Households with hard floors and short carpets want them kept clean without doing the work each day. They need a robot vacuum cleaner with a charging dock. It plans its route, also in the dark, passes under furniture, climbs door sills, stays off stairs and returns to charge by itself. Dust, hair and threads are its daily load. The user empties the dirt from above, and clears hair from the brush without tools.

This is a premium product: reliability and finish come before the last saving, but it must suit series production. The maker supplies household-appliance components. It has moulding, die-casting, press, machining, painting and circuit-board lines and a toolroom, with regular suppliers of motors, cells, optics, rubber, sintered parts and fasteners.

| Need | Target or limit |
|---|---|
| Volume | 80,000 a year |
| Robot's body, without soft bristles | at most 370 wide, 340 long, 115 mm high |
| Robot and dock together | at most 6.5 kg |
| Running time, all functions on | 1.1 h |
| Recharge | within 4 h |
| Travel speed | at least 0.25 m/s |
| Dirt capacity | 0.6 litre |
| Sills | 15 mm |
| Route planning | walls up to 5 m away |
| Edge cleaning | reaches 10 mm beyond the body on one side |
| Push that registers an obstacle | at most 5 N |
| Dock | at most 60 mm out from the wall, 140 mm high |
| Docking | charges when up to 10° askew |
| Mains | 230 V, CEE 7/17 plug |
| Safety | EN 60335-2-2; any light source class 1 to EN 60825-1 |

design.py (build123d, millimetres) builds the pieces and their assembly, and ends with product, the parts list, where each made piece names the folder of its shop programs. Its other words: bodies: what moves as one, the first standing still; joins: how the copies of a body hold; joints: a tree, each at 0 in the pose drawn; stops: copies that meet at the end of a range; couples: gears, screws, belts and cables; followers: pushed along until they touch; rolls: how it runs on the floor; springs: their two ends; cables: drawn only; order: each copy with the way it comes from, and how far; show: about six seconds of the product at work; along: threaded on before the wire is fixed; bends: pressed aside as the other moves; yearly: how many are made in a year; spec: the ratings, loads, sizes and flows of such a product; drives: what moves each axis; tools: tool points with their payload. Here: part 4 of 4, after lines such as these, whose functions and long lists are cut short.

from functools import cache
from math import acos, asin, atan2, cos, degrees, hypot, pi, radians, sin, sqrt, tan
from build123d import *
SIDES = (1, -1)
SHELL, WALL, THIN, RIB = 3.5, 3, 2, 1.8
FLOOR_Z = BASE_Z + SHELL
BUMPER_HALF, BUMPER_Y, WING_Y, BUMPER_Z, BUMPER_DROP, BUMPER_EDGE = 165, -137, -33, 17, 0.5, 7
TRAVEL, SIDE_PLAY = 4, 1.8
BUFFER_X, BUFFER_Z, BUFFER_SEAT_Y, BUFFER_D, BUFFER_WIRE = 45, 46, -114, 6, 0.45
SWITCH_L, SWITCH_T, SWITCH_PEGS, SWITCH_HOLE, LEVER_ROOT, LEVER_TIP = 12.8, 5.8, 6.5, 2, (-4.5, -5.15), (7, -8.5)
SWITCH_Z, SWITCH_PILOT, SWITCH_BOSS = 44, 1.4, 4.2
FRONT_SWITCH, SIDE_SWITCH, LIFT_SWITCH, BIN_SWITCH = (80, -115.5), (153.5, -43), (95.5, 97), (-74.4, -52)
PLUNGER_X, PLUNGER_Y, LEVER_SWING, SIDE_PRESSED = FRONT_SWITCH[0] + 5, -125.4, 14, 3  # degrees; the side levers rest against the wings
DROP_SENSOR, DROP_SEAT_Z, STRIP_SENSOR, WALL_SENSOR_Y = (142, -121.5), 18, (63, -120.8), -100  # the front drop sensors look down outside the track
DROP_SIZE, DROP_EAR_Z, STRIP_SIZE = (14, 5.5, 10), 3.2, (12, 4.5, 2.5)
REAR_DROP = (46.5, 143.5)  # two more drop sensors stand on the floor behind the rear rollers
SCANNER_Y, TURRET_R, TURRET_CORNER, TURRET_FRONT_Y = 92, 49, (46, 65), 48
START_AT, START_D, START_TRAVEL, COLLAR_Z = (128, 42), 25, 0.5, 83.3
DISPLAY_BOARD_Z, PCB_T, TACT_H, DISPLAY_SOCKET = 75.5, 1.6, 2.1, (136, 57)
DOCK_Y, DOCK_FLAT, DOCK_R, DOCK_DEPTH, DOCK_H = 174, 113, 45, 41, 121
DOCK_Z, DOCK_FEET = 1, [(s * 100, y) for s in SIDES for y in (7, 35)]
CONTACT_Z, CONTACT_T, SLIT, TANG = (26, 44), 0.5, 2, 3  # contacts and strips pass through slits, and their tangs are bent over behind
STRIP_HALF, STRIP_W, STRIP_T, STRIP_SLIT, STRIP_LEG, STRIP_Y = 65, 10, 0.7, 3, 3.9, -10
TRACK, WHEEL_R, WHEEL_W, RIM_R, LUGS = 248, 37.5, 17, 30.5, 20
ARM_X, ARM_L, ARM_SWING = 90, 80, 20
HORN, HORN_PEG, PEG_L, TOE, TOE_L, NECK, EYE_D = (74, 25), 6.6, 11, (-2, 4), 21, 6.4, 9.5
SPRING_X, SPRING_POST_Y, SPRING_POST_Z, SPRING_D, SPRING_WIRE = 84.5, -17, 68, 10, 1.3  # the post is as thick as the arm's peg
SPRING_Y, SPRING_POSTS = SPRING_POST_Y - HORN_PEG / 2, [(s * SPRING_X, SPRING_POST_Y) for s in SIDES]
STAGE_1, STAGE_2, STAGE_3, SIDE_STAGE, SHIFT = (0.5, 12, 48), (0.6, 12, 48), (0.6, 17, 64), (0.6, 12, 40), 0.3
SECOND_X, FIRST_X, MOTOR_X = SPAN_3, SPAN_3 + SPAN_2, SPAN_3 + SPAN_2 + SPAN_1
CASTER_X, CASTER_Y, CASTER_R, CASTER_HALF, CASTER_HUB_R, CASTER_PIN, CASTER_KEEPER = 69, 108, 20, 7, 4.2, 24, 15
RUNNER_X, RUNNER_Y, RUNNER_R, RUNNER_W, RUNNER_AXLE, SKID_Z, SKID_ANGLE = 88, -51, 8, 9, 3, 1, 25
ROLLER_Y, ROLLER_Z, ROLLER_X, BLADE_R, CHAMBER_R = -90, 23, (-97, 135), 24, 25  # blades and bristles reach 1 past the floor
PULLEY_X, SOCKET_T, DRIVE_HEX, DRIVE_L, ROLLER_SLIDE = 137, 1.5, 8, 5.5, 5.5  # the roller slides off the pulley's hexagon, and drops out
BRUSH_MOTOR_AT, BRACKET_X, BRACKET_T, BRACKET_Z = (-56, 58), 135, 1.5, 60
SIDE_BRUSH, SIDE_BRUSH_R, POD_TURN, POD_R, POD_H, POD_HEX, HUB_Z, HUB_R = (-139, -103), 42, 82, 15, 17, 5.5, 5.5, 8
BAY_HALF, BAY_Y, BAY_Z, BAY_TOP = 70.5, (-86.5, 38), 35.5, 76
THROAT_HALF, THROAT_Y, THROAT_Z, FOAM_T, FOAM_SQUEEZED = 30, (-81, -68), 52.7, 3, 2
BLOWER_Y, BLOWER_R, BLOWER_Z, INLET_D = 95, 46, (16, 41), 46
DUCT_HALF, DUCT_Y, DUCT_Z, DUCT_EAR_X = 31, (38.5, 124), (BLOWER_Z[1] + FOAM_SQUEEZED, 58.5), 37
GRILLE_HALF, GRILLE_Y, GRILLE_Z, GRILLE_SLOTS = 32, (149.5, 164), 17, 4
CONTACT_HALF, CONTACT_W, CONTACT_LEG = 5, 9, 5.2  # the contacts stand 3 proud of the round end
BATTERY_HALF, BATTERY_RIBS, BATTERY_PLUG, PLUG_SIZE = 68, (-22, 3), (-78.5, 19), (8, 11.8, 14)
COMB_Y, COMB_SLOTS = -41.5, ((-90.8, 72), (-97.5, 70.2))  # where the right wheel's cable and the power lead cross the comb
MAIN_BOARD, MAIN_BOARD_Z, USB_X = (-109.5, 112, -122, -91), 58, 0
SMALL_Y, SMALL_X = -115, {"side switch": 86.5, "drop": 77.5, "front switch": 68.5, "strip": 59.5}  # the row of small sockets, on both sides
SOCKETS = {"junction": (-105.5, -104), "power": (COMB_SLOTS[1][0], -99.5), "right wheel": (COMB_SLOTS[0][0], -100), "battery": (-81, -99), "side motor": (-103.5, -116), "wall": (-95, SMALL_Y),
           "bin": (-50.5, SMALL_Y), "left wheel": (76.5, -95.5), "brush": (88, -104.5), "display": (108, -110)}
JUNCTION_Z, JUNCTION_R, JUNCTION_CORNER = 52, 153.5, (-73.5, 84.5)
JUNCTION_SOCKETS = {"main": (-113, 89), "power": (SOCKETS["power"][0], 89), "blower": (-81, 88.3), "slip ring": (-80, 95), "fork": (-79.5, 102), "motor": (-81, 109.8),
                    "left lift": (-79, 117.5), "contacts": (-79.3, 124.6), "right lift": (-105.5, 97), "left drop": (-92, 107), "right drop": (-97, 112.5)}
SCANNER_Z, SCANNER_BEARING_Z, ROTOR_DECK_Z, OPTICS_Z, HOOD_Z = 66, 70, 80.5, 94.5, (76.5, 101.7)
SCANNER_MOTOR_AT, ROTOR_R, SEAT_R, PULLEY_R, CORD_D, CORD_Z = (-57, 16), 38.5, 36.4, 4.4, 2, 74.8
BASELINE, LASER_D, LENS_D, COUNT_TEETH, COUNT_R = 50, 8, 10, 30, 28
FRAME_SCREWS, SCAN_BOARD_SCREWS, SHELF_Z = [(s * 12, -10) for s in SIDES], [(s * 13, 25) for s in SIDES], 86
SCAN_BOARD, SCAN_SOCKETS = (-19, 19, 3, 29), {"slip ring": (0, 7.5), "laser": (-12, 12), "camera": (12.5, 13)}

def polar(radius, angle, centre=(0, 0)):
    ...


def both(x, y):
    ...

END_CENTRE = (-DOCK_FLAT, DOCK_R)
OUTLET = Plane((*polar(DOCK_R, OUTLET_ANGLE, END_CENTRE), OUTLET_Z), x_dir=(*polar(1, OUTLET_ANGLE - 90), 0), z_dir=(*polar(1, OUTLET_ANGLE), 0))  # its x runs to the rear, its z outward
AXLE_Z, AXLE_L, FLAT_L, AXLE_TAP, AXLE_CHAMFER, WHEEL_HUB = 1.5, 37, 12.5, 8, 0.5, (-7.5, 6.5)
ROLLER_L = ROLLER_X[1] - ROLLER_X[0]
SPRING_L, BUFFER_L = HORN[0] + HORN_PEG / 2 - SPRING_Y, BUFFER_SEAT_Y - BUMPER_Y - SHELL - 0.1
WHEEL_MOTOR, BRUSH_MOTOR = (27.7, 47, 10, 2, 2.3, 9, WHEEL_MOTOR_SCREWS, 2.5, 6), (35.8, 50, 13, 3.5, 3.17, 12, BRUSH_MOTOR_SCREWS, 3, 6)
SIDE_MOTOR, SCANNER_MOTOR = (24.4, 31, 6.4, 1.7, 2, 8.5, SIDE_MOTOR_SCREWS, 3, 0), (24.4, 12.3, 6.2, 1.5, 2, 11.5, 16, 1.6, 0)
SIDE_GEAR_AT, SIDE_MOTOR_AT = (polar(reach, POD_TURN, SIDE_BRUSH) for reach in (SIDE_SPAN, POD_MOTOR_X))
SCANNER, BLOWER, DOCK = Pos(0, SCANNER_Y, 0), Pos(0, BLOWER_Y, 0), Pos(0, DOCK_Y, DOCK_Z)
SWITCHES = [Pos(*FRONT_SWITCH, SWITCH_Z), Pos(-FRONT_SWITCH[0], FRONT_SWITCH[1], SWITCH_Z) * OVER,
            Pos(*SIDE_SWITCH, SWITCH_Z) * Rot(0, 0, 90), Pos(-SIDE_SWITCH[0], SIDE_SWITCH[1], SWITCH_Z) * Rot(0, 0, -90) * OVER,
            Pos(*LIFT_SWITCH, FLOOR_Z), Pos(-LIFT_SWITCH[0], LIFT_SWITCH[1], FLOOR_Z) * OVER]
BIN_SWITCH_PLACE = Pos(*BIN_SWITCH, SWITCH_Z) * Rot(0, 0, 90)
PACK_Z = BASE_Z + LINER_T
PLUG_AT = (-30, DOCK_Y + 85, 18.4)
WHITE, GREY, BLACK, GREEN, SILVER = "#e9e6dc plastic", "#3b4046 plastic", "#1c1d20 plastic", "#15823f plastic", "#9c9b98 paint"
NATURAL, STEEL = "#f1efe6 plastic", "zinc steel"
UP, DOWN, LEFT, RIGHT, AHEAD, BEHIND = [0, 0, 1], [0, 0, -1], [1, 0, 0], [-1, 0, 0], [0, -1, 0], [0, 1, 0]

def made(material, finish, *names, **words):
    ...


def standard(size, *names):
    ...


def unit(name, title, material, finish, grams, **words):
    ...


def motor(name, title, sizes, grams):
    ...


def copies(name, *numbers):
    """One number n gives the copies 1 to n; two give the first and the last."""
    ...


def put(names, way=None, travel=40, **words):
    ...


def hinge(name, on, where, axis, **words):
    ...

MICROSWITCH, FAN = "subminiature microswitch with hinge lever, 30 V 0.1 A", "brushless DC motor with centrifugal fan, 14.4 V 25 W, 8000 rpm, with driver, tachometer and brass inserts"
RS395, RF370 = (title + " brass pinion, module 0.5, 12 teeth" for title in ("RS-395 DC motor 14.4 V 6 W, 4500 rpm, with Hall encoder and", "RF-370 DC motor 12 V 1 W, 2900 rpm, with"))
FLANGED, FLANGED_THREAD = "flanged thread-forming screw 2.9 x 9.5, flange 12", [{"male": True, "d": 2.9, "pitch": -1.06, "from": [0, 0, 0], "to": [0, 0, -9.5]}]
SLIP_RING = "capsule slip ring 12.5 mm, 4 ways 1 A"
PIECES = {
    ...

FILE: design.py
    **made("rubber EPDM", "black rubber", "Guard lip"),
    **made("foam", "#2a2a2a plastic", "Throat seal", "Filter seal", "Blower seal", "Battery pad"),
    **made("galvanised steel DX51D", STEEL, "Axle clamp", "Motor bracket"),
    **made("phosphor bronze", "nickel", "Charge contact", set=True),
    **made("phosphor bronze", "nickel", "Dock strip", flexible=True, set=True),
    **made("free-cutting steel 11SMnPb30", "steel", "Axle", threads=[{"male": False, "d": 3, "pitch": 0.5, "from": [0, 0, AXLE_L], "to": [0, 0, AXLE_L - AXLE_TAP]}]),
    **made("PET", "white", "Battery liner"),
    **made("spring steel", "steel", "Arm spring", "Bumper spring"),
    **made("FR4", "green", "Main board", "Junction board", "Display board", "Scanner board"),
    **standard("TAPPING 2.9x13", "Cover screw", "Retainer screw", "Pod screw", "Dock screw"),
    **standard("TAPPING 2.9x9.5", "Blower screw", "Hatch screw", "Board screw", "Junction screw", "Clamp screw", "Bracket screw", "Scanner screw", "Supply screw"),
    **standard("TAPPING 2.2x16", "Cap screw"),
    **standard("TAPPING 2.2x13", "Hub screw"),
    **standard("TAPPING 2.2x9.5", "Case screw", "Block screw"),
    **standard("TAPPING 2.2x6.5", "Display screw", "Handle screw", "Rotor screw"),
    **standard("TAPPING 1.8x10", "Switch screw"),
    # All machine screws come with a patch of thread lock.
    **standard("ISO7045 M3x8", "Wheel screw"),
    **standard("ISO7045 M3x6", "Duct screw"),
    **standard("ISO7045 M3x5", "Brush motor screw", "Side motor screw"),
    **standard("ISO7045 M2.5x6", "Wheel motor screw"),
    **standard("ISO7045 M1.6x4", "Scanner motor screw"),
    **standard("ISO2338 3x20", "Gear pin"),
    **standard("ISO2338 3x16", "Pod pin"),
    **standard("ISO2338 5x40", "Pivot pin"),
    **standard("ISO2338 5x24", "Roller pin"),
    **standard("ISO2338 5x20", "Pulley shaft"),

    **standard("ISO2338 5x12", "Roller stub"),
    **standard("BEARING 695", "Roller bearing inner ring", "Roller bearing outer ring"),
    **standard("BEARING 6805", "Scanner bearing inner ring", "Scanner bearing outer ring"),
    **unit("Wheel washer", "large washer DIN 9021 M3", "steel", STEEL, 0.3),
    **unit("Keeper screw", FLANGED, "steel", STEEL, 1.6, threads=FLANGED_THREAD),
    **unit("Peg screw", FLANGED, "steel", STEEL, 1.6, threads=FLANGED_THREAD),
    **unit("Bush", "oiled sintered bronze bush 6 x 9 x 5", "sintered bronze", "bronze", 1.2),
    **unit("Outer bush", "oiled sintered bronze bush 8 x 11 x 5", "sintered bronze", "bronze", 1.5),
    **unit("Wheel pinion", RS395, "brass", "brass", 1),
    **unit("Side pinion", RF370, "brass", "brass", 1),
    **motor("Wheel motor", RS395, WHEEL_MOTOR, 120),
    **motor("Brush motor", "RS-545 DC motor 14.4 V 16 W, 4100 rpm, with D shaft and Hall tachometer", BRUSH_MOTOR, 175),
    **motor("Side motor", RF370, SIDE_MOTOR, 50),
    **motor("Scanner motor", "RF-300 DC motor 5 V 0.4 W, 2100 rpm, with knurled shaft", SCANNER_MOTOR, 22),  # the knurl is drawn plain
    **unit("Blower", FAN, "PBT-GF30", BLACK, 190, threads=[{"male": False, "d": 3, "pitch": 0.5, "from": [x, 0, DUCT_Z[0]], "to": [x, 0, BLOWER_Z[1] - 2.5]} for x, _ in both(DUCT_EAR_X, 0)]),
    **unit("Impeller", FAN, "PBT-GF30", BLACK, 60),
    **unit("Battery", "lithium-ion pack 4S2P 18650, 14.4 V 4.4 Ah, with protection board and thermistor", "PVC", "#2f5fa8 plastic", 500),
    **unit("Battery plug", "latching plug, 3 ways at 3.96, 10 A", "PA6", "white", 2),
    **unit("Switch", MICROSWITCH, "PBT-GF30", BLACK, 0.6),
    **unit("Switch lever", MICROSWITCH, "stainless spring steel 301", "steel", 0.1, flexible=True),
    **unit("Bin switch", MICROSWITCH, "PBT-GF30", BLACK, 0.6),
    **unit("Bin switch lever", MICROSWITCH, "stainless spring steel 301", "steel", 0.1, flexible=True),
    **unit("Drop sensor", "infrared reflex sensor module 3.3 V", "PC", BLACK, 2),
    **unit("Wall sensor", "infrared distance sensor module 3.3 V", "PC", BLACK, 3),
    **unit("Strip sensor", "linear Hall sensor module 3.3 V", "FR4", "green", 0.5),
    **unit("Fork sensor", "slotted optical sensor 3.3 V, gap 3", "PC", BLACK, 0.5),
    **unit("Slip ring", SLIP_RING, "PC", BLACK, 5),
    **unit("Slip ring rotor", SLIP_RING, "PC", BLACK, 2),
    **unit("Laser", "laser module 785 nm 3 mW 3.3 V, 8 x 18", "brass", "brass", 5),
    **unit("Camera", "CMOS line camera module 3.3 V with lens and band filter", "PC", BLACK, 5),
    **unit("Display", "graphic LCD module 128 x 128, 3.3 V, with backlight", "glass", "#5d665a plastic", 22),
    **unit("Filter pleats", "pleated nonwoven PP filter pack 94 x 26", "PP", "white", 6),
    **unit("Bristle strip", "nylon strip brush with T foot, 232 long", "PA6", BLACK, 5),  # bristles, here and in the tufts, are drawn as one solid
    **unit("Tuft", "nylon bristle tuft", "PA6", BLACK, 0.2, flexible=True),
    **unit("Toothed belt", "toothed belt GT2 162 x 6", "rubber", "black rubber", 2),
    **unit("Round belt", "round drive belt 2 x 250", "rubber", "black rubber", 1),  # stretched by 8% as fitted
    **unit("Dock target", "self-adhesive retroreflective foil", "PET", "silver", 3),
    **unit("Dock foot", "self-adhesive rubber foot 10 x 10", "rubber", "black rubber", 0.2),
    **unit("Supply", "enclosed class II power supply 230 V to 24 V 48 W, with fuse", "PC V0", BLACK, 280),
    **unit("Grommet", "strain relief grommet with cord clamp for a 6 mm cord", "rubber", "black rubber", 2),
    **unit("Mains plug", "moulded mains plug CEE 7/17 with 1.8 m of cord", "PVC", BLACK, 120),
}

ROTOR_SCREWS = copies("Rotor screw", 7)
BODIES = {
    "frame": [],
    "dock": ["Dock front-1", "Dock back-1", "Dock window-1", "Dock target-1", "Dock grip-1", *copies("Dock strip", 2), *copies("Dock foot", 4),
             "Supply-1", *copies("Supply screw", 2), *copies("Dock screw", 4), "Grommet-1", "Mains plug-1"],
    "bumper": ["Bumper-1"],
    "bin": ["Bin-1", "Bin lid-1", "Handle-1", *copies("Handle screw", 2), "Filter frame-1", "Filter pleats-1"],
    "start button": ["Start button-1"],
    "blower": ["Impeller-1"],
    "roller": ["Roller core-1", *copies("Roller blade", 3), *copies("Bristle strip", 3), "Roller cap-1", "Roller stub-1", "Roller socket-1",
               "Roller pulley-1", "Pulley shaft-1", *copies("Roller bearing inner ring", 3)],
    "roller motor": ["Brush motor rotor-1", "Motor pulley-1"],
    "side brush": ["Side gear-1", "Side hub-1", *copies("Tuft", 3), "Hub screw-1"],
    "side first gear": ["First gear-3"],
    "side motor": ["Side motor rotor-1", "Side pinion-1"],
    "scanner": ["Scanner rotor-1", "Scanner bearing outer ring-1", "Slip ring rotor-1", "Optics frame-1", "Laser-1", "Camera-1", "Scanner board-1", "Scanner hood-1", *ROTOR_SCREWS],
    "scanner motor": ["Scanner motor rotor-1", "Scanner pulley-1"],
}
RUN = 300
JOINTS = [
    {"name": "dock", "type": "slide", "on": "frame", "moves": "dock", "at": [0, DOCK_Y, 0], "axis": BEHIND, "range": [0, RUN], "loose": True},
    {"name": "bumper", "type": "slide", "on": "frame", "moves": "bumper", "at": [0, BUMPER_Y, BUFFER_Z], "axis": BEHIND, "range": [0, TRAVEL]},
    {"name": "bin", "type": "slide", "on": "frame", "moves": "bin", "at": [0, -25, BAY_Z], "axis": UP, "range": [0, 73], "comes_out": True, "lifts_off": True},
    {"name": "start button", "type": "slide", "on": "frame", "moves": "start button", "at": [*START_AT, COLLAR_Z], "axis": DOWN, "range": [0, START_TRAVEL]},
    hinge("blower", "frame", (0, BLOWER_Y, BLOWER_Z[0]), UP),
    hinge("roller", "frame", (0, ROLLER_Y, ROLLER_Z), LEFT),
    hinge("roller motor", "frame", (BRACKET_X, *BRUSH_MOTOR_AT), LEFT),
    hinge("side brush", "frame", (*SIDE_BRUSH, FLOOR_Z), UP),
    hinge("side first gear", "frame", (*SIDE_GEAR_AT, FLOOR_Z + 10), UP),
    hinge("side motor", "frame", (*SIDE_MOTOR_AT, FLOOR_Z + POD_H), UP),
    hinge("scanner", "frame", (0, SCANNER_Y, CORD_Z), UP),
    hinge("scanner motor", "frame", (SCANNER_MOTOR_AT[0], SCANNER_Y + SCANNER_MOTOR_AT[1], CORD_Z), UP),
]


def mesh(follows, drive, stage, *between):
    return {"follows": follows, "drive": drive, "ratio": -stage[2] / stage[1], "between": list(between)}


COUPLES = [
    {"follows": "roller motor", "drive": "roller", "between": ["Motor pulley-1", "Roller pulley-1"], "belt": "Toothed belt-1"},
    {"follows": "scanner motor", "drive": "scanner", "between": ["Scanner pulley-1", "Scanner rotor-1"], "belt": "Round belt-1"},
    mesh("side first gear", "side brush", SIDE_STAGE, "First gear-3", "Side gear-1"),
    mesh("side motor", "side first gear", STAGE_1, "Side pinion-1", "First gear-3"),
]
DRIVES = [
    {"joint": "roller", "by": ["Brush motor-1", "Brush motor rotor-1"], "rated": 0.08, "peak": 0.3, "speed": 7200},
    {"joint": "side brush", "by": ["Side motor-1", "Side motor rotor-1"], "rated": 0.02, "peak": 0.1, "speed": 1300},
    {"joint": "scanner", "by": ["Scanner motor-1", "Scanner motor rotor-1"], "rated": 0.003, "peak": 0.009, "speed": 1800},
    {"joint": "blower", "by": ["Blower-1", "Impeller-1"], "rated": 0.02, "peak": 0.04, "speed": 48000},
]
STOPS = [{"joint": "bumper", "at": end, "between": ["Bumper-1", "Bumper retainer-1"]} for end in (0, TRAVEL)]
SPRINGS = [{"copy": f"Bumper spring-{n}", "from": ["frame", [s * BUFFER_X, BUFFER_SEAT_Y - 0.1, BUFFER_Z]], "to": ["bumper", [s * BUFFER_X, BUMPER_Y + SHELL, BUFFER_Z]]} for n, s in enumerate(SIDES, 1)]
BENDS, FOLLOWERS = [["Keypad-1", "Start button-1"], *([f"Dock strip-{n}", f"Charge contact-{n}"] for n in (1, 2))], []
for name, lever_copy, place, pusher, swing in (
        *((f"{side} {kind} switch", f"Switch lever-{2 * k + n}", SWITCHES[2 * k + n - 1], f"{side.capitalize()} arm case-1" if kind == "lift" else "Bumper-1", [-rest, LEVER_SWING - rest])
          for k, (kind, rest) in enumerate((("front", 0), ("side", SIDE_PRESSED), ("lift", 0))) for n, side in enumerate(("left", "right"), 1)),
        ("bin switch", "Bin switch lever-1", BIN_SWITCH_PLACE, "Bin-1", [-9, 0])):
    pivot = Plane(place * Pos(*LEVER_ROOT, SWITCH_T / 2))
    BODIES[name] = [lever_copy]
    JOINTS += [hinge(name, "frame", [round(v, 2) for v in pivot.origin], [round(v) for v in pivot.z_dir], range=swing)]
    FOLLOWERS += [{"joint": name, "between": [lever_copy, pusher], "toward": -1}]
JOINS = [
    ["Display bezel-1", "Top cover-1", "glue"], ["Display window-1", "Display bezel-1", "glue"], ["Light guide-1", "Display bezel-1", "glue"], ["Display-1", "Display board-1", "solder"],
    *([name, "Chassis-1", "glue"] for name in [*copies("Drop sensor", 4), *copies("Strip sensor", 2), "Wall sensor-1", "Throat seal-1", "Battery pad-1"]),
    ["Filter seal-1", "Air duct-1", "glue"], ["Blower seal-1", "Blower-1", "glue"], ["Battery liner-1", "Battery hatch-1", "glue"],
    ["Bin lid-1", "Bin-1", "glue"], ["Filter pleats-1", "Filter frame-1", "weld"], ["Filter frame-1", "Bin-1", "snap"],
    *([name, "Exhaust grille-1", "stake"] for name in copies("Charge contact", 2)),
    ["Battery plug-1", "Battery-1", "press"],
    ["Roller cap-1", "Roller core-1", "press"], ["Roller socket-1", "Roller core-1", "press"], ["Roller stub-1", "Roller cap-1", "press"], ["Pulley shaft-1", "Roller pulley-1", "press"],
    *([f"Roller bearing inner ring-{n}", shaft, "press"] for n, shaft in enumerate(("Roller stub-1", "Pulley shaft-1", "Pulley shaft-1"), 1)),
    *([name, "Bearing block-1", "press"] for name in copies("Roller bearing outer ring", 2, 3)),
    ["Motor pulley-1", "Brush motor rotor-1", "press"], ["Brush guard-1", "Chassis-1", "snap"], ["Guard lip-1", "Brush guard-1", "glue"],
    ["Pod pin-1", "Pod case-1", "press"], *(["Side hub-1", name, "overmould"] for name in copies("Tuft", 3)),
    ["Scanner bearing inner ring-1", "Scanner base-1", "glue"], ["Scanner bearing outer ring-1", "Scanner rotor-1", "glue"], ["Slip ring-1", "Scanner base-1", "glue"],
    ["Slip ring rotor-1", "Scanner rotor-1", "glue"], ["Fork sensor-1", "Scanner base-1", "glue"], ["Scanner pulley-1", "Scanner motor rotor-1", "press"],
    ["Laser-1", "Optics frame-1", "glue"], ["Camera-1", "Optics frame-1", "glue"],
    ["Dock window-1", "Dock front-1", "glue"], ["Dock target-1", "Dock window-1", "glue"], ["Dock grip-1", "Dock back-1", "glue"],
    *([name, "Dock front-1", "stake"] for name in copies("Dock strip", 2)), *([name, "Dock front-1", "glue"] for name in copies("Dock foot", 4)),
]
ARM_GROUPS = []
for n, (side, s) in enumerate(zip(("left", "right"), SIDES), 1):
    case, arm, wheel, outward, inward = f"{side.capitalize()} arm case-1", f"{side} arm", f"{side} wheel", [s, 0, 0], [-s, 0, 0]
    pins, case_screws, motor_screws = copies("Gear pin", 2 * n - 1, 2 * n), copies("Case screw", 3 * n - 2, 3 * n), copies("Wheel motor screw", 2 * n - 1, 2 * n)
    own = lambda *names: [f"{name}-{n}" for name in names]
    BODIES |= {arm: [case, *own("Arm lid", "Peg screw", "Wheel motor", "Bush", "Outer bush"), *pins, *case_screws, *motor_screws],
               wheel: own("Axle", "Output gear", "Wheel rim", "Tyre", "Wheel washer", "Wheel screw"), f"{side} second gear": own("Second gear"), f"{side} first gear": own("First gear"),
               f"{side} motor": own("Wheel motor rotor", "Wheel pinion"), f"{side} rear roller": own("Rear roller"), f"{side} front roller": own("Front roller")}
    JOINTS += [hinge(arm, "frame", (s * (ARM_X + 10), ARM_L, WHEEL_R), LEFT, range=[0, ARM_SWING], lifted=True, holds_by="load"),  # the robot's weight holds it up
               hinge(wheel, arm, (s * TRACK / 2, 0, WHEEL_R), LEFT),
               *(hinge(f"{side} {name}", arm, (s * (ARM_X + 8), y, WHEEL_R), LEFT) for name, y in (("second gear", SECOND_X), ("first gear", FIRST_X), ("motor", MOTOR_X))),
               hinge(f"{side} rear roller", "frame", (s * CASTER_X, CASTER_Y, CASTER_R), LEFT), hinge(f"{side} front roller", "frame", (s * RUNNER_X, RUNNER_Y, RUNNER_R), LEFT)]
    COUPLES += [mesh(f"{side} second gear", wheel, STAGE_3, *own("Second gear", "Output gear")), mesh(f"{side} first gear", f"{side} second gear", STAGE_2, *own("First gear", "Second gear")),
                mesh(f"{side} motor", f"{side} first gear", STAGE_1, *own("Wheel pinion", "First gear"))]
    DRIVES += [{"joint": wheel, "by": own("Wheel motor", "Wheel motor rotor"), "rated": 0.15, "peak": 0.6, "speed": 448}]
    STOPS += [{"joint": arm, "at": end, "between": [case, other]} for end, other in ((0, "Top cover-1"), (ARM_SWING, "Chassis-1"))]
    SPRINGS += [{"copy": f"Arm spring-{n}", "from": ["frame", [s * SPRING_X, SPRING_Y, WHEEL_R + HORN[1]]], "to": [arm, [s * SPRING_X, SPRING_Y + SPRING_L, WHEEL_R + HORN[1]]]}]
    JOINS += [*([name, case, "press"] for name in own("Bush") + pins), [*own("Outer bush", "Arm lid"), "press"],
              [*own("Output gear", "Axle"), "press"], [*own("Tyre", "Wheel rim"), "overmould"]]
    ARM_GROUPS += [
        {"group": f"{side} axle", "steps": [put(own("Axle")), put(own("Output gear"), inward)]},
        {"group": f"{side} lid", "steps": [put(own("Arm lid")), put(own("Outer bush"), inward)]},
        {"group": wheel, "steps": [put(own("Wheel rim")), put(own("Tyre"), in_place="poured")]},  # moulded over it
        {"group": arm, "steps": [put(case), put(own("Bush") + pins, outward), put(own("Peg screw"), inward), put(own("Wheel motor", "Wheel motor rotor", "Wheel pinion"), inward), put(motor_screws, outward), put(own("First gear"), outward),
                                 put(own("Second gear"), outward), put(f"@{side} axle", outward), put(f"@{side} lid", outward), put(case_screws, outward), put(f"@{wheel}", outward),
                                 put(own("Wheel washer"), outward), put(own("Wheel screw"), outward), put(own("Pivot pin"), inward)]},
        {"group": f"{side} rear roller", "steps": [put(own("Rear roller")), put(own("Roller pin"), outward)]}]


def bearing(number):
    return [f"Roller bearing {ring} ring-{number}" for ring in ("inner", "outer")]


# The roller pulley's bearings are pressed by the rings that are tight: the first onto the bare shaft and with it into the block, the second by both rings at once; the pulley goes on last.
# Both belts are closed, and are looped over their pulleys where the order says "wound". The toothed one goes up through the floor with its block,
# and is laid over the motor's pulley and tensioned before the bracket's screws are driven
ORDER = [
    *ARM_GROUPS,
    {"group": "pod lid", "steps": [put("Pod lid"), put(["Side motor", "Side motor rotor", "Side pinion"], UP), put(copies("Side motor screw", 2), DOWN)]},
    {"group": "pod", "steps": [put("Pod case"), put("Pod pin", UP), put("Side gear", UP), put("First gear-3", UP), put("@pod lid", UP)]},
    {"group": "side brush", "steps": [put("Side hub"), put(copies("Tuft", 3), in_place="tied")]},  # the tufts lie in the hub's mould and are moulded in
    {"group": "roller drive", "steps": [put("Motor bracket"), put(["Brush motor", "Brush motor rotor"], RIGHT), put(copies("Brush motor screw", 2), LEFT), put("Motor pulley", LEFT)]},
    {"group": "roller", "steps": [put("Roller core"), put(copies("Roller blade", 3) + copies("Bristle strip", 3), LEFT, ROLLER_L + 10), put("Roller cap", RIGHT), put("Roller socket", LEFT),
                                  put("Roller stub", RIGHT), put(bearing(1), RIGHT)]},
    {"group": "pulley shaft", "steps": [put("Pulley shaft"), put(bearing(2), RIGHT)]},
    {"group": "pulley block", "steps": [put("Bearing block"), put("@pulley shaft", RIGHT), put(bearing(3), LEFT), put("Roller pulley", RIGHT), put("Toothed belt", in_place="wound")]},
    {"group": "guard", "steps": [put("Brush guard"), put("Guard lip", DOWN), put(copies("Front roller", 2), UP)]},
    {"group": "scanner", "steps": [put("Scanner base"), put("Fork sensor", UP), put(["Slip ring", "Slip ring rotor"], UP), put(["Scanner bearing inner ring", "Scanner bearing outer ring"], UP),
                                   put(["Scanner motor", "Scanner motor rotor"], DOWN), put(copies("Scanner motor screw", 2), UP), put("Scanner pulley", UP), put("Scanner rotor", UP),
                                   put("Round belt", in_place="wound"), put(["Optics frame", "Scanner board"], UP), put(ROTOR_SCREWS[:4], UP), put(["Laser", "Camera"], UP),
                                   put("Scanner hood", UP), put(ROTOR_SCREWS[4:], UP)]},
    {"group": "grille", "steps": [put("Exhaust grille"), put(copies("Charge contact", 2), BEHIND)]},
    {"group": "duct", "steps": [put("Air duct"), put("Filter seal", AHEAD)]},
    {"group": "display", "steps": [put("Display board"), put("Display", UP), put("Keypad", UP)]},
    {"group": "cover", "steps": [put("Top cover"), put("Display bezel", UP), put(["Display window", "Light guide"], UP), put("Start button", DOWN), put("@display", DOWN),
                                 put(copies("Display screw", 4), DOWN), put("Turret ring", UP), put("Turret cap", UP), put(copies("Cap screw", 4), DOWN)]},
    {"group": "lid", "steps": [put("Bin lid"), put("Handle", UP), put(copies("Handle screw", 2), DOWN)]},
    {"group": "filter", "steps": [put("Filter frame"), put("Filter pleats", BEHIND)]},
    {"group": "bin", "steps": [put("Bin"), put("@lid", UP), put("@filter", BEHIND)]},
    {"group": "battery", "steps": [put("Battery"), put("Battery plug", UP)]},
    {"group": "hatch", "steps": [put("Battery hatch"), put("Battery liner", UP)]},
    {"group": "dock back", "steps": [put("Dock back"), put("Dock grip", UP)]},
    {"group": "dock", "steps": [put("Dock front"), put("Dock window", AHEAD), put("Dock target", BEHIND, 60), put(copies("Dock strip", 2), AHEAD), put("Supply", BEHIND, 60),
                                put(copies("Supply screw", 2), BEHIND), put("Grommet", BEHIND, turn={"at": [END_CENTRE[0], DOCK_Y + END_CENTRE[1], 0], "axis": DOWN, "angle": 30}),
                                put("@dock back", BEHIND, 60), put(copies("Dock screw", 4), BEHIND), put(copies("Dock foot", 4), DOWN)]},
    put("Chassis"),
    *(put([f"Switch-{n}", f"Switch lever-{n}"], UP, 70) for n in range(1, 7)), put(["Bin switch", "Bin switch lever"], UP, 70), put(copies("Switch screw", 7), UP, 70),
    put([*copies("Drop sensor", 4), *copies("Strip sensor", 2), "Throat seal"], UP, 70), put("@grille", UP, 70),
    put("@left rear roller", DOWN), put("@right rear roller", DOWN), put(copies("Keeper screw", 3, 6), DOWN), put("@left arm", UP, 90), put("@right arm", UP, 90),
    put(copies("Axle clamp", 2), UP, 70), put(copies("Clamp screw", 4) + copies("Keeper screw", 2), UP, 70), put(copies("Arm spring", 2), UP), put(copies("Keeper screw", 7, 8), UP),
    put("@pulley block", DOWN), put(copies("Block screw", 2), DOWN), put("@roller drive", UP, 60), put(copies("Bracket screw", 2), UP),
    put("@pod", UP, 80), put(copies("Pod screw", 3), UP, 70), put("Wall sensor", UP),
    put(["Blower", "Impeller"], UP, 70), put(copies("Blower screw", 4), UP, 70), put("Blower seal", UP, 50), put("@duct", UP, 50), put(copies("Duct screw", 2), UP, 50),
    put(["Main board", "Junction board"], UP), put(copies("Board screw", 4) + copies("Junction screw", 2), UP), put("@scanner", UP), put(copies("Scanner screw", 4), UP, 50),
    put("@cover", UP, 60), put(copies("Cover screw", 6), DOWN, 80),
    put(copies("Bumper spring", 2), AHEAD), put("Bumper", AHEAD, 120), put(copies("Bumper retainer", 2), DOWN), put(copies("Retainer screw", 2), DOWN),
    put("Battery pad", DOWN), put("@battery", DOWN), put("@hatch", DOWN), put(copies("Hatch screw", 2), DOWN),
    put("@roller", path=[[-ROLLER_SLIDE, 0, 0], [0, 0, -60]]), put("@guard", DOWN), put("@side brush", DOWN), put("Hub screw", DOWN), put("@bin", UP, 80),
    put("@dock", BEHIND, 60), put("Mains plug", UP),
]


def lead(size, colours, *corners, start="frame", body="frame", spread=None):
    """A lead with one core of each colour; a single black one is a sheathed cable. It runs straight from corner to corner, and its first end lies on the body start."""
    points, colours, cores = [Vector(corner) for corner in corners], colours.split(), []
    ways = [(b - a).normalized() for a, b in zip(points, points[1:])]
    spread = spread or (len(colours) > 1) * 0.53 * size / sin(pi / len(colours))
    for number, colour in enumerate(colours):
        aside = ways[0].cross(Vector(UP if abs(ways[0].Z) < 0.9 else AHEAD)).normalized().rotate(Axis((0, 0, 0), ways[0]), 360 * number / len(colours)) * spread
        marks, through = [(points[0] + aside, ways[0])], []
        for corner, before, after in zip(points[1:], ways, ways[1:]):
            reach = (3.3 * max(size, 0.9) + spread) * tan(radians(before.get_angle(after)) / 2)
            marks.append((corner + aside - before * reach, before))
            aside = aside.rotate(Axis((0, 0, 0), before.cross(after)), before.get_angle(after)) if reach > 0.01 else aside
            marks.append((corner + aside + after * reach, after))
        for point, way in marks + [(points[-1] + aside, ways[-1])]:
            if not through or (point - Vector(through[-1][1])).length > 0.5:
                through.append([body if through else start, [round(v, 2) for v in point], [round(v, 3) for v in way]])
        cores.append({"d": size, "finish": colour + " rubber", "through": through})
    return cores


def plugged(socket, board_z, height):
    """The last two corners of a cable that drops into a socket from that height."""
    return (*socket, height), (*socket, board_z + PCB_T)


def main(name, height):
    return plugged(SOCKETS[name], MAIN_BOARD_Z, height)


def junction(name, height):
    return plugged(JUNCTION_SOCKETS[name], JUNCTION_Z, height)


def over_front_edge(x):
    """From under the main board, up in front of it and into the row of small sockets."""
    return (x, FRONT_GAP, UNDER_BOARD), (x, FRONT_GAP, LOOP_Z), *plugged((x, SMALL_Y), MAIN_BOARD_Z, LOOP_Z)


# Rails
#   14.4 V, 4 A (7 A fuse)   from the battery; a P-FET switches it to all motors but the scanner's, on the main board and through the power cable on the junction board
#   5 V, 2 A                 step-down converter on the main board, fed by the dock or the pack, woken by the start button or the dock: scanner motor, scanner board, backlight
#   3.3 V, 0.5 A             regulator on the main board: processor, memory, sensors, encoders, display
#   24 V, 2 A                the dock's supply: strips, contacts, junction board, power cable; the charger chip on the main board gives 1.47 A up to 16.8 V
# Drives
#   wheel motors             a DRV8871 bridge each, limited to 1.1 A; six wires with the encoder
#   brush motor              a DRV8871 bridge, limited to 3 A; five wires with the tachometer
#   side motor               MOSFET with shunt and a resettable fuse of 0.5 A; two wires
#   scanner motor            MOSFET on the junction board, 0.3 A peak; two wires
#   blower                   its own driver, 1.8 A; four wires from the junction board (supply, speed with a pull-down, tachometer)
# Inputs
#   main board               four bumper switches, bin switch, two front drop sensors, two strip sensors, wall sensor; keys by flat cable
#   junction board           two lift switches, two rear drop sensors, fork sensor, scanner data through the slip ring; passed on by flat cable
# There are no brakes. The start button, a lifted wheel, a missing bin or the watchdog cuts the motors' supply in hardware; the laser has a supply only while the scanner turns.
# Leads end on their sockets without their plugs; the flat cables are taped to the side walls and the fine leads tied in bundles, which isn't drawn
FRONT_GAP, UNDER_BOARD, LOOP_Z, DECK_RUN, PANEL_RUN, WALL_RUN, FINE = -123.7, 55, 70.5, 72, 68, 152.1, 0.9
TWO, THREE, FOUR, FLAT_HALF = "blue black", "red white black", "red black white blue", 2.5  # a flat cable is drawn by its outer cores
MOTOR_PLUG = (ARM_X - WHEEL_MOTOR[1] - 3.3, MOTOR_X, WHEEL_R + 11)
SWITCH_MID = SWITCH_Z + SWITCH_T / 2
CORD = [DOCK.position + OUTLET.origin + OUTLET.z_dir * reach for reach in (-10, 32)]  # its corners inside and outside the grommet
LEADS = [
    # The loop in the battery's lead lets the pack be drawn out of its hatch and unplugged.
    lead(1.6, "red black white", (*BATTERY_PLUG, PACK_Z + 6 + PLUG_SIZE[2]), (*BATTERY_PLUG, 41), (BATTERY_PLUG[0], -10, 41), (BATTERY_PLUG[0], -10, 54), (-77, 30, 54), (-77, 30, DECK_RUN),
         (-77, -42, DECK_RUN), (SOCKETS["battery"][0], -66, 64), (SOCKETS["battery"][0], MAIN_BOARD[3] - 2, 64), (*SOCKETS["battery"], MAIN_BOARD_Z + PCB_T + 2)),
    lead(3, "black", MOTOR_PLUG, (MOTOR_PLUG[0], MOTOR_X, 60), (60, 62, 62), (76.8, 52, 62), (76.8, 10, 62), (76.8, -10, DECK_RUN), *main("left wheel", DECK_RUN), start="left arm"),
    lead(3, "black", (-MOTOR_PLUG[0], *MOTOR_PLUG[1:]), (-MOTOR_PLUG[0], MOTOR_X, 60), (-60, 62, 62), (-76, 54, DECK_RUN), (COMB_SLOTS[0][0], 36, DECK_RUN), *main("right wheel", DECK_RUN), start="right arm"),
    lead(1.3, "red black black white", *junction("power", COMB_SLOTS[1][1])[::-1], (COMB_SLOTS[1][0], -50, COMB_SLOTS[1][1]), (COMB_SLOTS[1][0], -75, 73.5), *main("power", 73.5)),
    lead(3, "black", (81.7, -67, 58), (81.7, -76.5, 58), (88, -88, 74), *main("brush", 74)),
    *(lead(FINE, colour, (*polar(8, POD_TURN - s * 90, SIDE_MOTOR_AT), 67), (-121 + s, -88, LOOP_Z), (-112 + s, -116 + s, LOOP_Z), *plugged((SOCKETS["side motor"][0] + s, -116 + s * 0.2), MAIN_BOARD_Z, LOOP_Z))
      for s, colour in zip(SIDES, ("red", "black"))),
    lead(0.3, "blue white", (MAIN_BOARD[0] + 2, SOCKETS["junction"][1], 60.2), (-WALL_RUN, SOCKETS["junction"][1], 60.2), (-WALL_RUN, 0, 60.2), (-WALL_RUN, 20, 54.2), (-WALL_RUN, 28, 54.2), (-138, 62, 54.2),
         (JUNCTION_SOCKETS["main"][0] - 3, 74, 54.2), (JUNCTION_SOCKETS["main"][0], 80, 54.2), (JUNCTION_SOCKETS["main"][0], JUNCTION_CORNER[1] + 2, 54.2), spread=FLAT_HALF),
    lead(0.3, "blue white", (MAIN_BOARD[1] - 2, SOCKETS["display"][1], 60.2), (WALL_RUN, SOCKETS["display"][1], 60.2), (WALL_RUN, -20, 60.2), (WALL_RUN, 0, PANEL_RUN), (WALL_RUN, 20, PANEL_RUN),
         (DISPLAY_SOCKET[0], 36, PANEL_RUN), (DISPLAY_SOCKET[0], 42, PANEL_RUN), (DISPLAY_SOCKET[0], 49, DISPLAY_BOARD_Z - 0.6), (DISPLAY_SOCKET[0], DISPLAY_SOCKET[1] - 2, DISPLAY_BOARD_Z - 0.6), spread=FLAT_HALF),
    lead(FINE, THREE, (-149.2, WALL_SENSOR_Y, 48), (-138, WALL_SENSOR_Y, 48), (-120, -116, UNDER_BOARD + 1), (-107, FRONT_GAP, UNDER_BOARD + 1), *over_front_edge(SOCKETS["wall"][0])),
    lead(FINE, TWO, (BIN_SWITCH[0] - 4, BIN_SWITCH[1] - 5.5, SWITCH_MID), (BIN_SWITCH[0] - 4, -68, SWITCH_MID), (-77, -80, UNDER_BOARD), (-77, -93, UNDER_BOARD), (-56, -108, UNDER_BOARD), (-56, FRONT_GAP, UNDER_BOARD - 6),
         *over_front_edge(SOCKETS["bin"][0])),
    lead(1.1, FOUR, (-38, 75, BLOWER_Z[1]), (-38, 75, 57), (-64, 75, 57), (-72, 84, 64), *junction("blower", 64)),
    lead(FINE, FOUR, (0, SCANNER_Y, SCANNER_Z + 1), (0, SCANNER_Y, 59.8), (-66, SCANNER_Y, 59.8), (-72, 93, 63), *junction("slip ring", 63)),
    lead(FINE, THREE, (COUNT_R, SCANNER_Y, SCANNER_Z + THIN), (COUNT_R, SCANNER_Y, 60.6), (15, SCANNER_Y + 2.5, 60.6), (-66, SCANNER_Y + 2.5, 60.6), (-73, 99, 61.5), *junction("fork", 62)),
    *(lead(FINE, colour, (SCANNER_MOTOR_AT[0], SCANNER_Y + SCANNER_MOTOR_AT[1] + s * 8, 52), (-71.5, SCANNER_Y + SCANNER_MOTOR_AT[1] + s * 8, 52), (-71.5, 110 + s * 3, 62),
           *plugged((JUNCTION_SOCKETS["motor"][0], JUNCTION_SOCKETS["motor"][1] + s), JUNCTION_Z, 62)) for s, colour in zip(SIDES, ("red", "black"))),
    lead(FINE, TWO, (LIFT_SWITCH[0], LIFT_SWITCH[1] + 4.5, 18.4), (97, 106, 18.4), (97, 106, 48), (72, 125.3, 48), (-71.5, 125.3, 48), (-71.5, 120, 64), *junction("left lift", 64)),
    lead(FINE, TWO, (-LIFT_SWITCH[0], LIFT_SWITCH[1] + 4.5, 18.4), (-97, 106, 18.4), (-97, 106, 46), (-101, 96, 46), (-120.5, 99, 46), (-120.5, 99, 64), *junction("right lift", 64)),
    lead(FINE, THREE, (*REAR_DROP, FLOOR_Z - DROP_EAR_Z + DROP_SIZE[2]), (*REAR_DROP, 60), (-58, 144, 60), (-88.5, 127.5, 60), *junction("left drop", 60)),
    lead(FINE, THREE, (-REAR_DROP[0], REAR_DROP[1], FLOOR_Z - DROP_EAR_Z + DROP_SIZE[2]), (-REAR_DROP[0], REAR_DROP[1], 34), (-64, 140, 34), (-78, 132.5, 47.7), (-95.6, 122.8, 47.7), (-95.6, 122.8, 60),
         *junction("right drop", 60)),
    *(lead(1.5, colour, (s * 6.5, GRILLE_Y[1] - CONTACT_LEG, z), (s * 6.5, 152, z), (s * 6.5 - 8, 151.5, 46 + s), (-25, 145 + s, 46 + s), (-60, 143 + s, 46 + s), (-69 + s, 132 + 2 * s, 63 + 1.5 * s),
           *plugged((JUNCTION_SOCKETS["contacts"][0] - s * 1.25, JUNCTION_SOCKETS["contacts"][1]), JUNCTION_Z, 63 + 1.5 * s)) for s, colour, z in zip(SIDES, ("red", "black"), (CONTACT_Z[1] + 3, CONTACT_Z[0] + 3))),
    lead(0.6, FOUR, (0, SCANNER_Y, SCANNER_Z + 16), (0, SCANNER_Y, 96), *plugged((0, SCANNER_Y + SCAN_SOCKETS["slip ring"][1]), SHELF_Z, 96), start="scanner", body="scanner"),
    *(lead(0.6, cores, (s * BASELINE / 2, SCANNER_Y + y, OPTICS_Z), (s * BASELINE / 2, SCANNER_Y + y + 3.6, OPTICS_Z), *plugged((SCAN_SOCKETS[name][0], SCANNER_Y + SCAN_SOCKETS[name][1]), SHELF_Z, OPTICS_Z),
           start="scanner", body="scanner") for s, y, name, cores in ((-1, 3, "laser", "red black"), (1, 5, "camera", FOUR + " orange"))),
    *(lead(1.5, colour, (s * (STRIP_HALF + 1.5), DOCK_Y + STRIP_Y + STRIP_LEG + STRIP_T, z), (s * (STRIP_HALF + 1.5), DOCK_Y + 8, z), start="dock", body="dock")
      for s, colour, z in zip(SIDES, ("black", "red"), CONTACT_Z)),
    lead(6, "black", (-75, CORD[0].Y, CORD[0].Z), *CORD, (-205, DOCK_Y + 50, 3), (-200, DOCK_Y + 115, 3), (-160, DOCK_Y + 140, 3),
         (-125, PLUG_AT[1], PLUG_AT[2]), (PLUG_AT[0] - 62, *PLUG_AT[1:]), start="dock", body="dock"),
]
for s in SIDES:
    x = {name: s * place for name, place in SMALL_X.items()}
    LEADS += [
        lead(FINE, THREE, (s * DROP_SENSOR[0], DROP_SENSOR[1], DROP_SEAT_Z - DROP_EAR_Z + DROP_SIZE[2]), (s * DROP_SENSOR[0], DROP_SENSOR[1], 34), (s * 123, FRONT_GAP, 53.5), (s * 110, FRONT_GAP, 53.5),
             (s * 95, FRONT_GAP, 36), (x["drop"], FRONT_GAP, 36), *over_front_edge(x["drop"])[1:]),
        lead(FINE, THREE, (x["strip"], FRONT_GAP + 1, FLOOR_Z + 2.5), (x["strip"], FRONT_GAP + 1, 30), *over_front_edge(x["strip"])),
        lead(FINE, TWO, (s * (FRONT_SWITCH[0] - 5.5), FRONT_SWITCH[1] + 3.5, SWITCH_MID), (x["front switch"], FRONT_SWITCH[1] + 3.5, SWITCH_MID), (x["front switch"], FRONT_GAP, SWITCH_MID + 2),
             *over_front_edge(x["front switch"])[1:]),
        lead(FINE, TWO, (s * (SIDE_SWITCH[0] - 4), SIDE_SWITCH[1] - 5.5, SWITCH_MID), (s * (SIDE_SWITCH[0] - 3.5), -58, SWITCH_MID), (s * 150.5, -80, UNDER_BOARD), (s * 150.5, FRONT_GAP + 2.5, UNDER_BOARD - 2),
             (s * 100, FRONT_GAP + 2.5, UNDER_BOARD - 2), (x["side switch"], FRONT_GAP, UNDER_BOARD - 2), *over_front_edge(x["side switch"])[1:])]

product = {
    "name": "Robot vacuum cleaner with dock",
    "yearly": 80000,
    "pieces": PIECES,
    "bodies": BODIES,
    "joins": JOINS,
    "joints": JOINTS,
    "stops": STOPS,
    "couples": COUPLES,
    "drives": DRIVES,
    "springs": SPRINGS,
    "bends": BENDS,
    "followers": FOLLOWERS,
    "rolls": {"along": AHEAD, "wheels": [[f"{side} {name.lower()}", f"{piece}-{n}"] for n, side in enumerate(("left", "right"), 1)
                                         for name, piece in (("wheel", "Tyre"), ("rear roller", "Rear roller"), ("front roller", "Front roller"))]},
    "tools": [{"on": "Bin-1", "at": [0, -25, BAY_Z + THIN], "payload_kg": 0.2}],  # a full bin
    "cables": [core for cores in LEADS for core in cores],
    "order": ORDER,
    "show": [{"light": True, "move": {"scanner": 360}, "seconds": 1},
             {"move": {"roll": RUN, "dock": RUN, "scanner": 1440, "roller": 1440, "side brush": 720, "blower": 2880}, "seconds": 2.5, "steady": True},
             {"move": {"bumper": TRAVEL, "scanner": 1620}, "seconds": 0.4},
             {"move": {"bumper": 0, "roll": 0, "dock": 0, "scanner": 2160}, "seconds": 1.6},
             {"move": {"bin": 73}, "seconds": 0.8},
             {"move": {"bin": 0}, "seconds": 0.7}],
    # 0.8 kg for the dock is an estimate.
    "spec": {"grams": 5800, "size": [2 * BUMPER_HALF, None, DOCK_Z + DOCK_H + 2], "volts": 14.4, "watts": 55, "run_hours": 1.1,
             "flows": [{"of": "air", "bar": 0.01, "in": [0, sum(THROAT_Y) / 2, THROAT_Z - 4], "out": [18, GRILLE_Y[1] - 1, 31], "bore": 4}]},
}
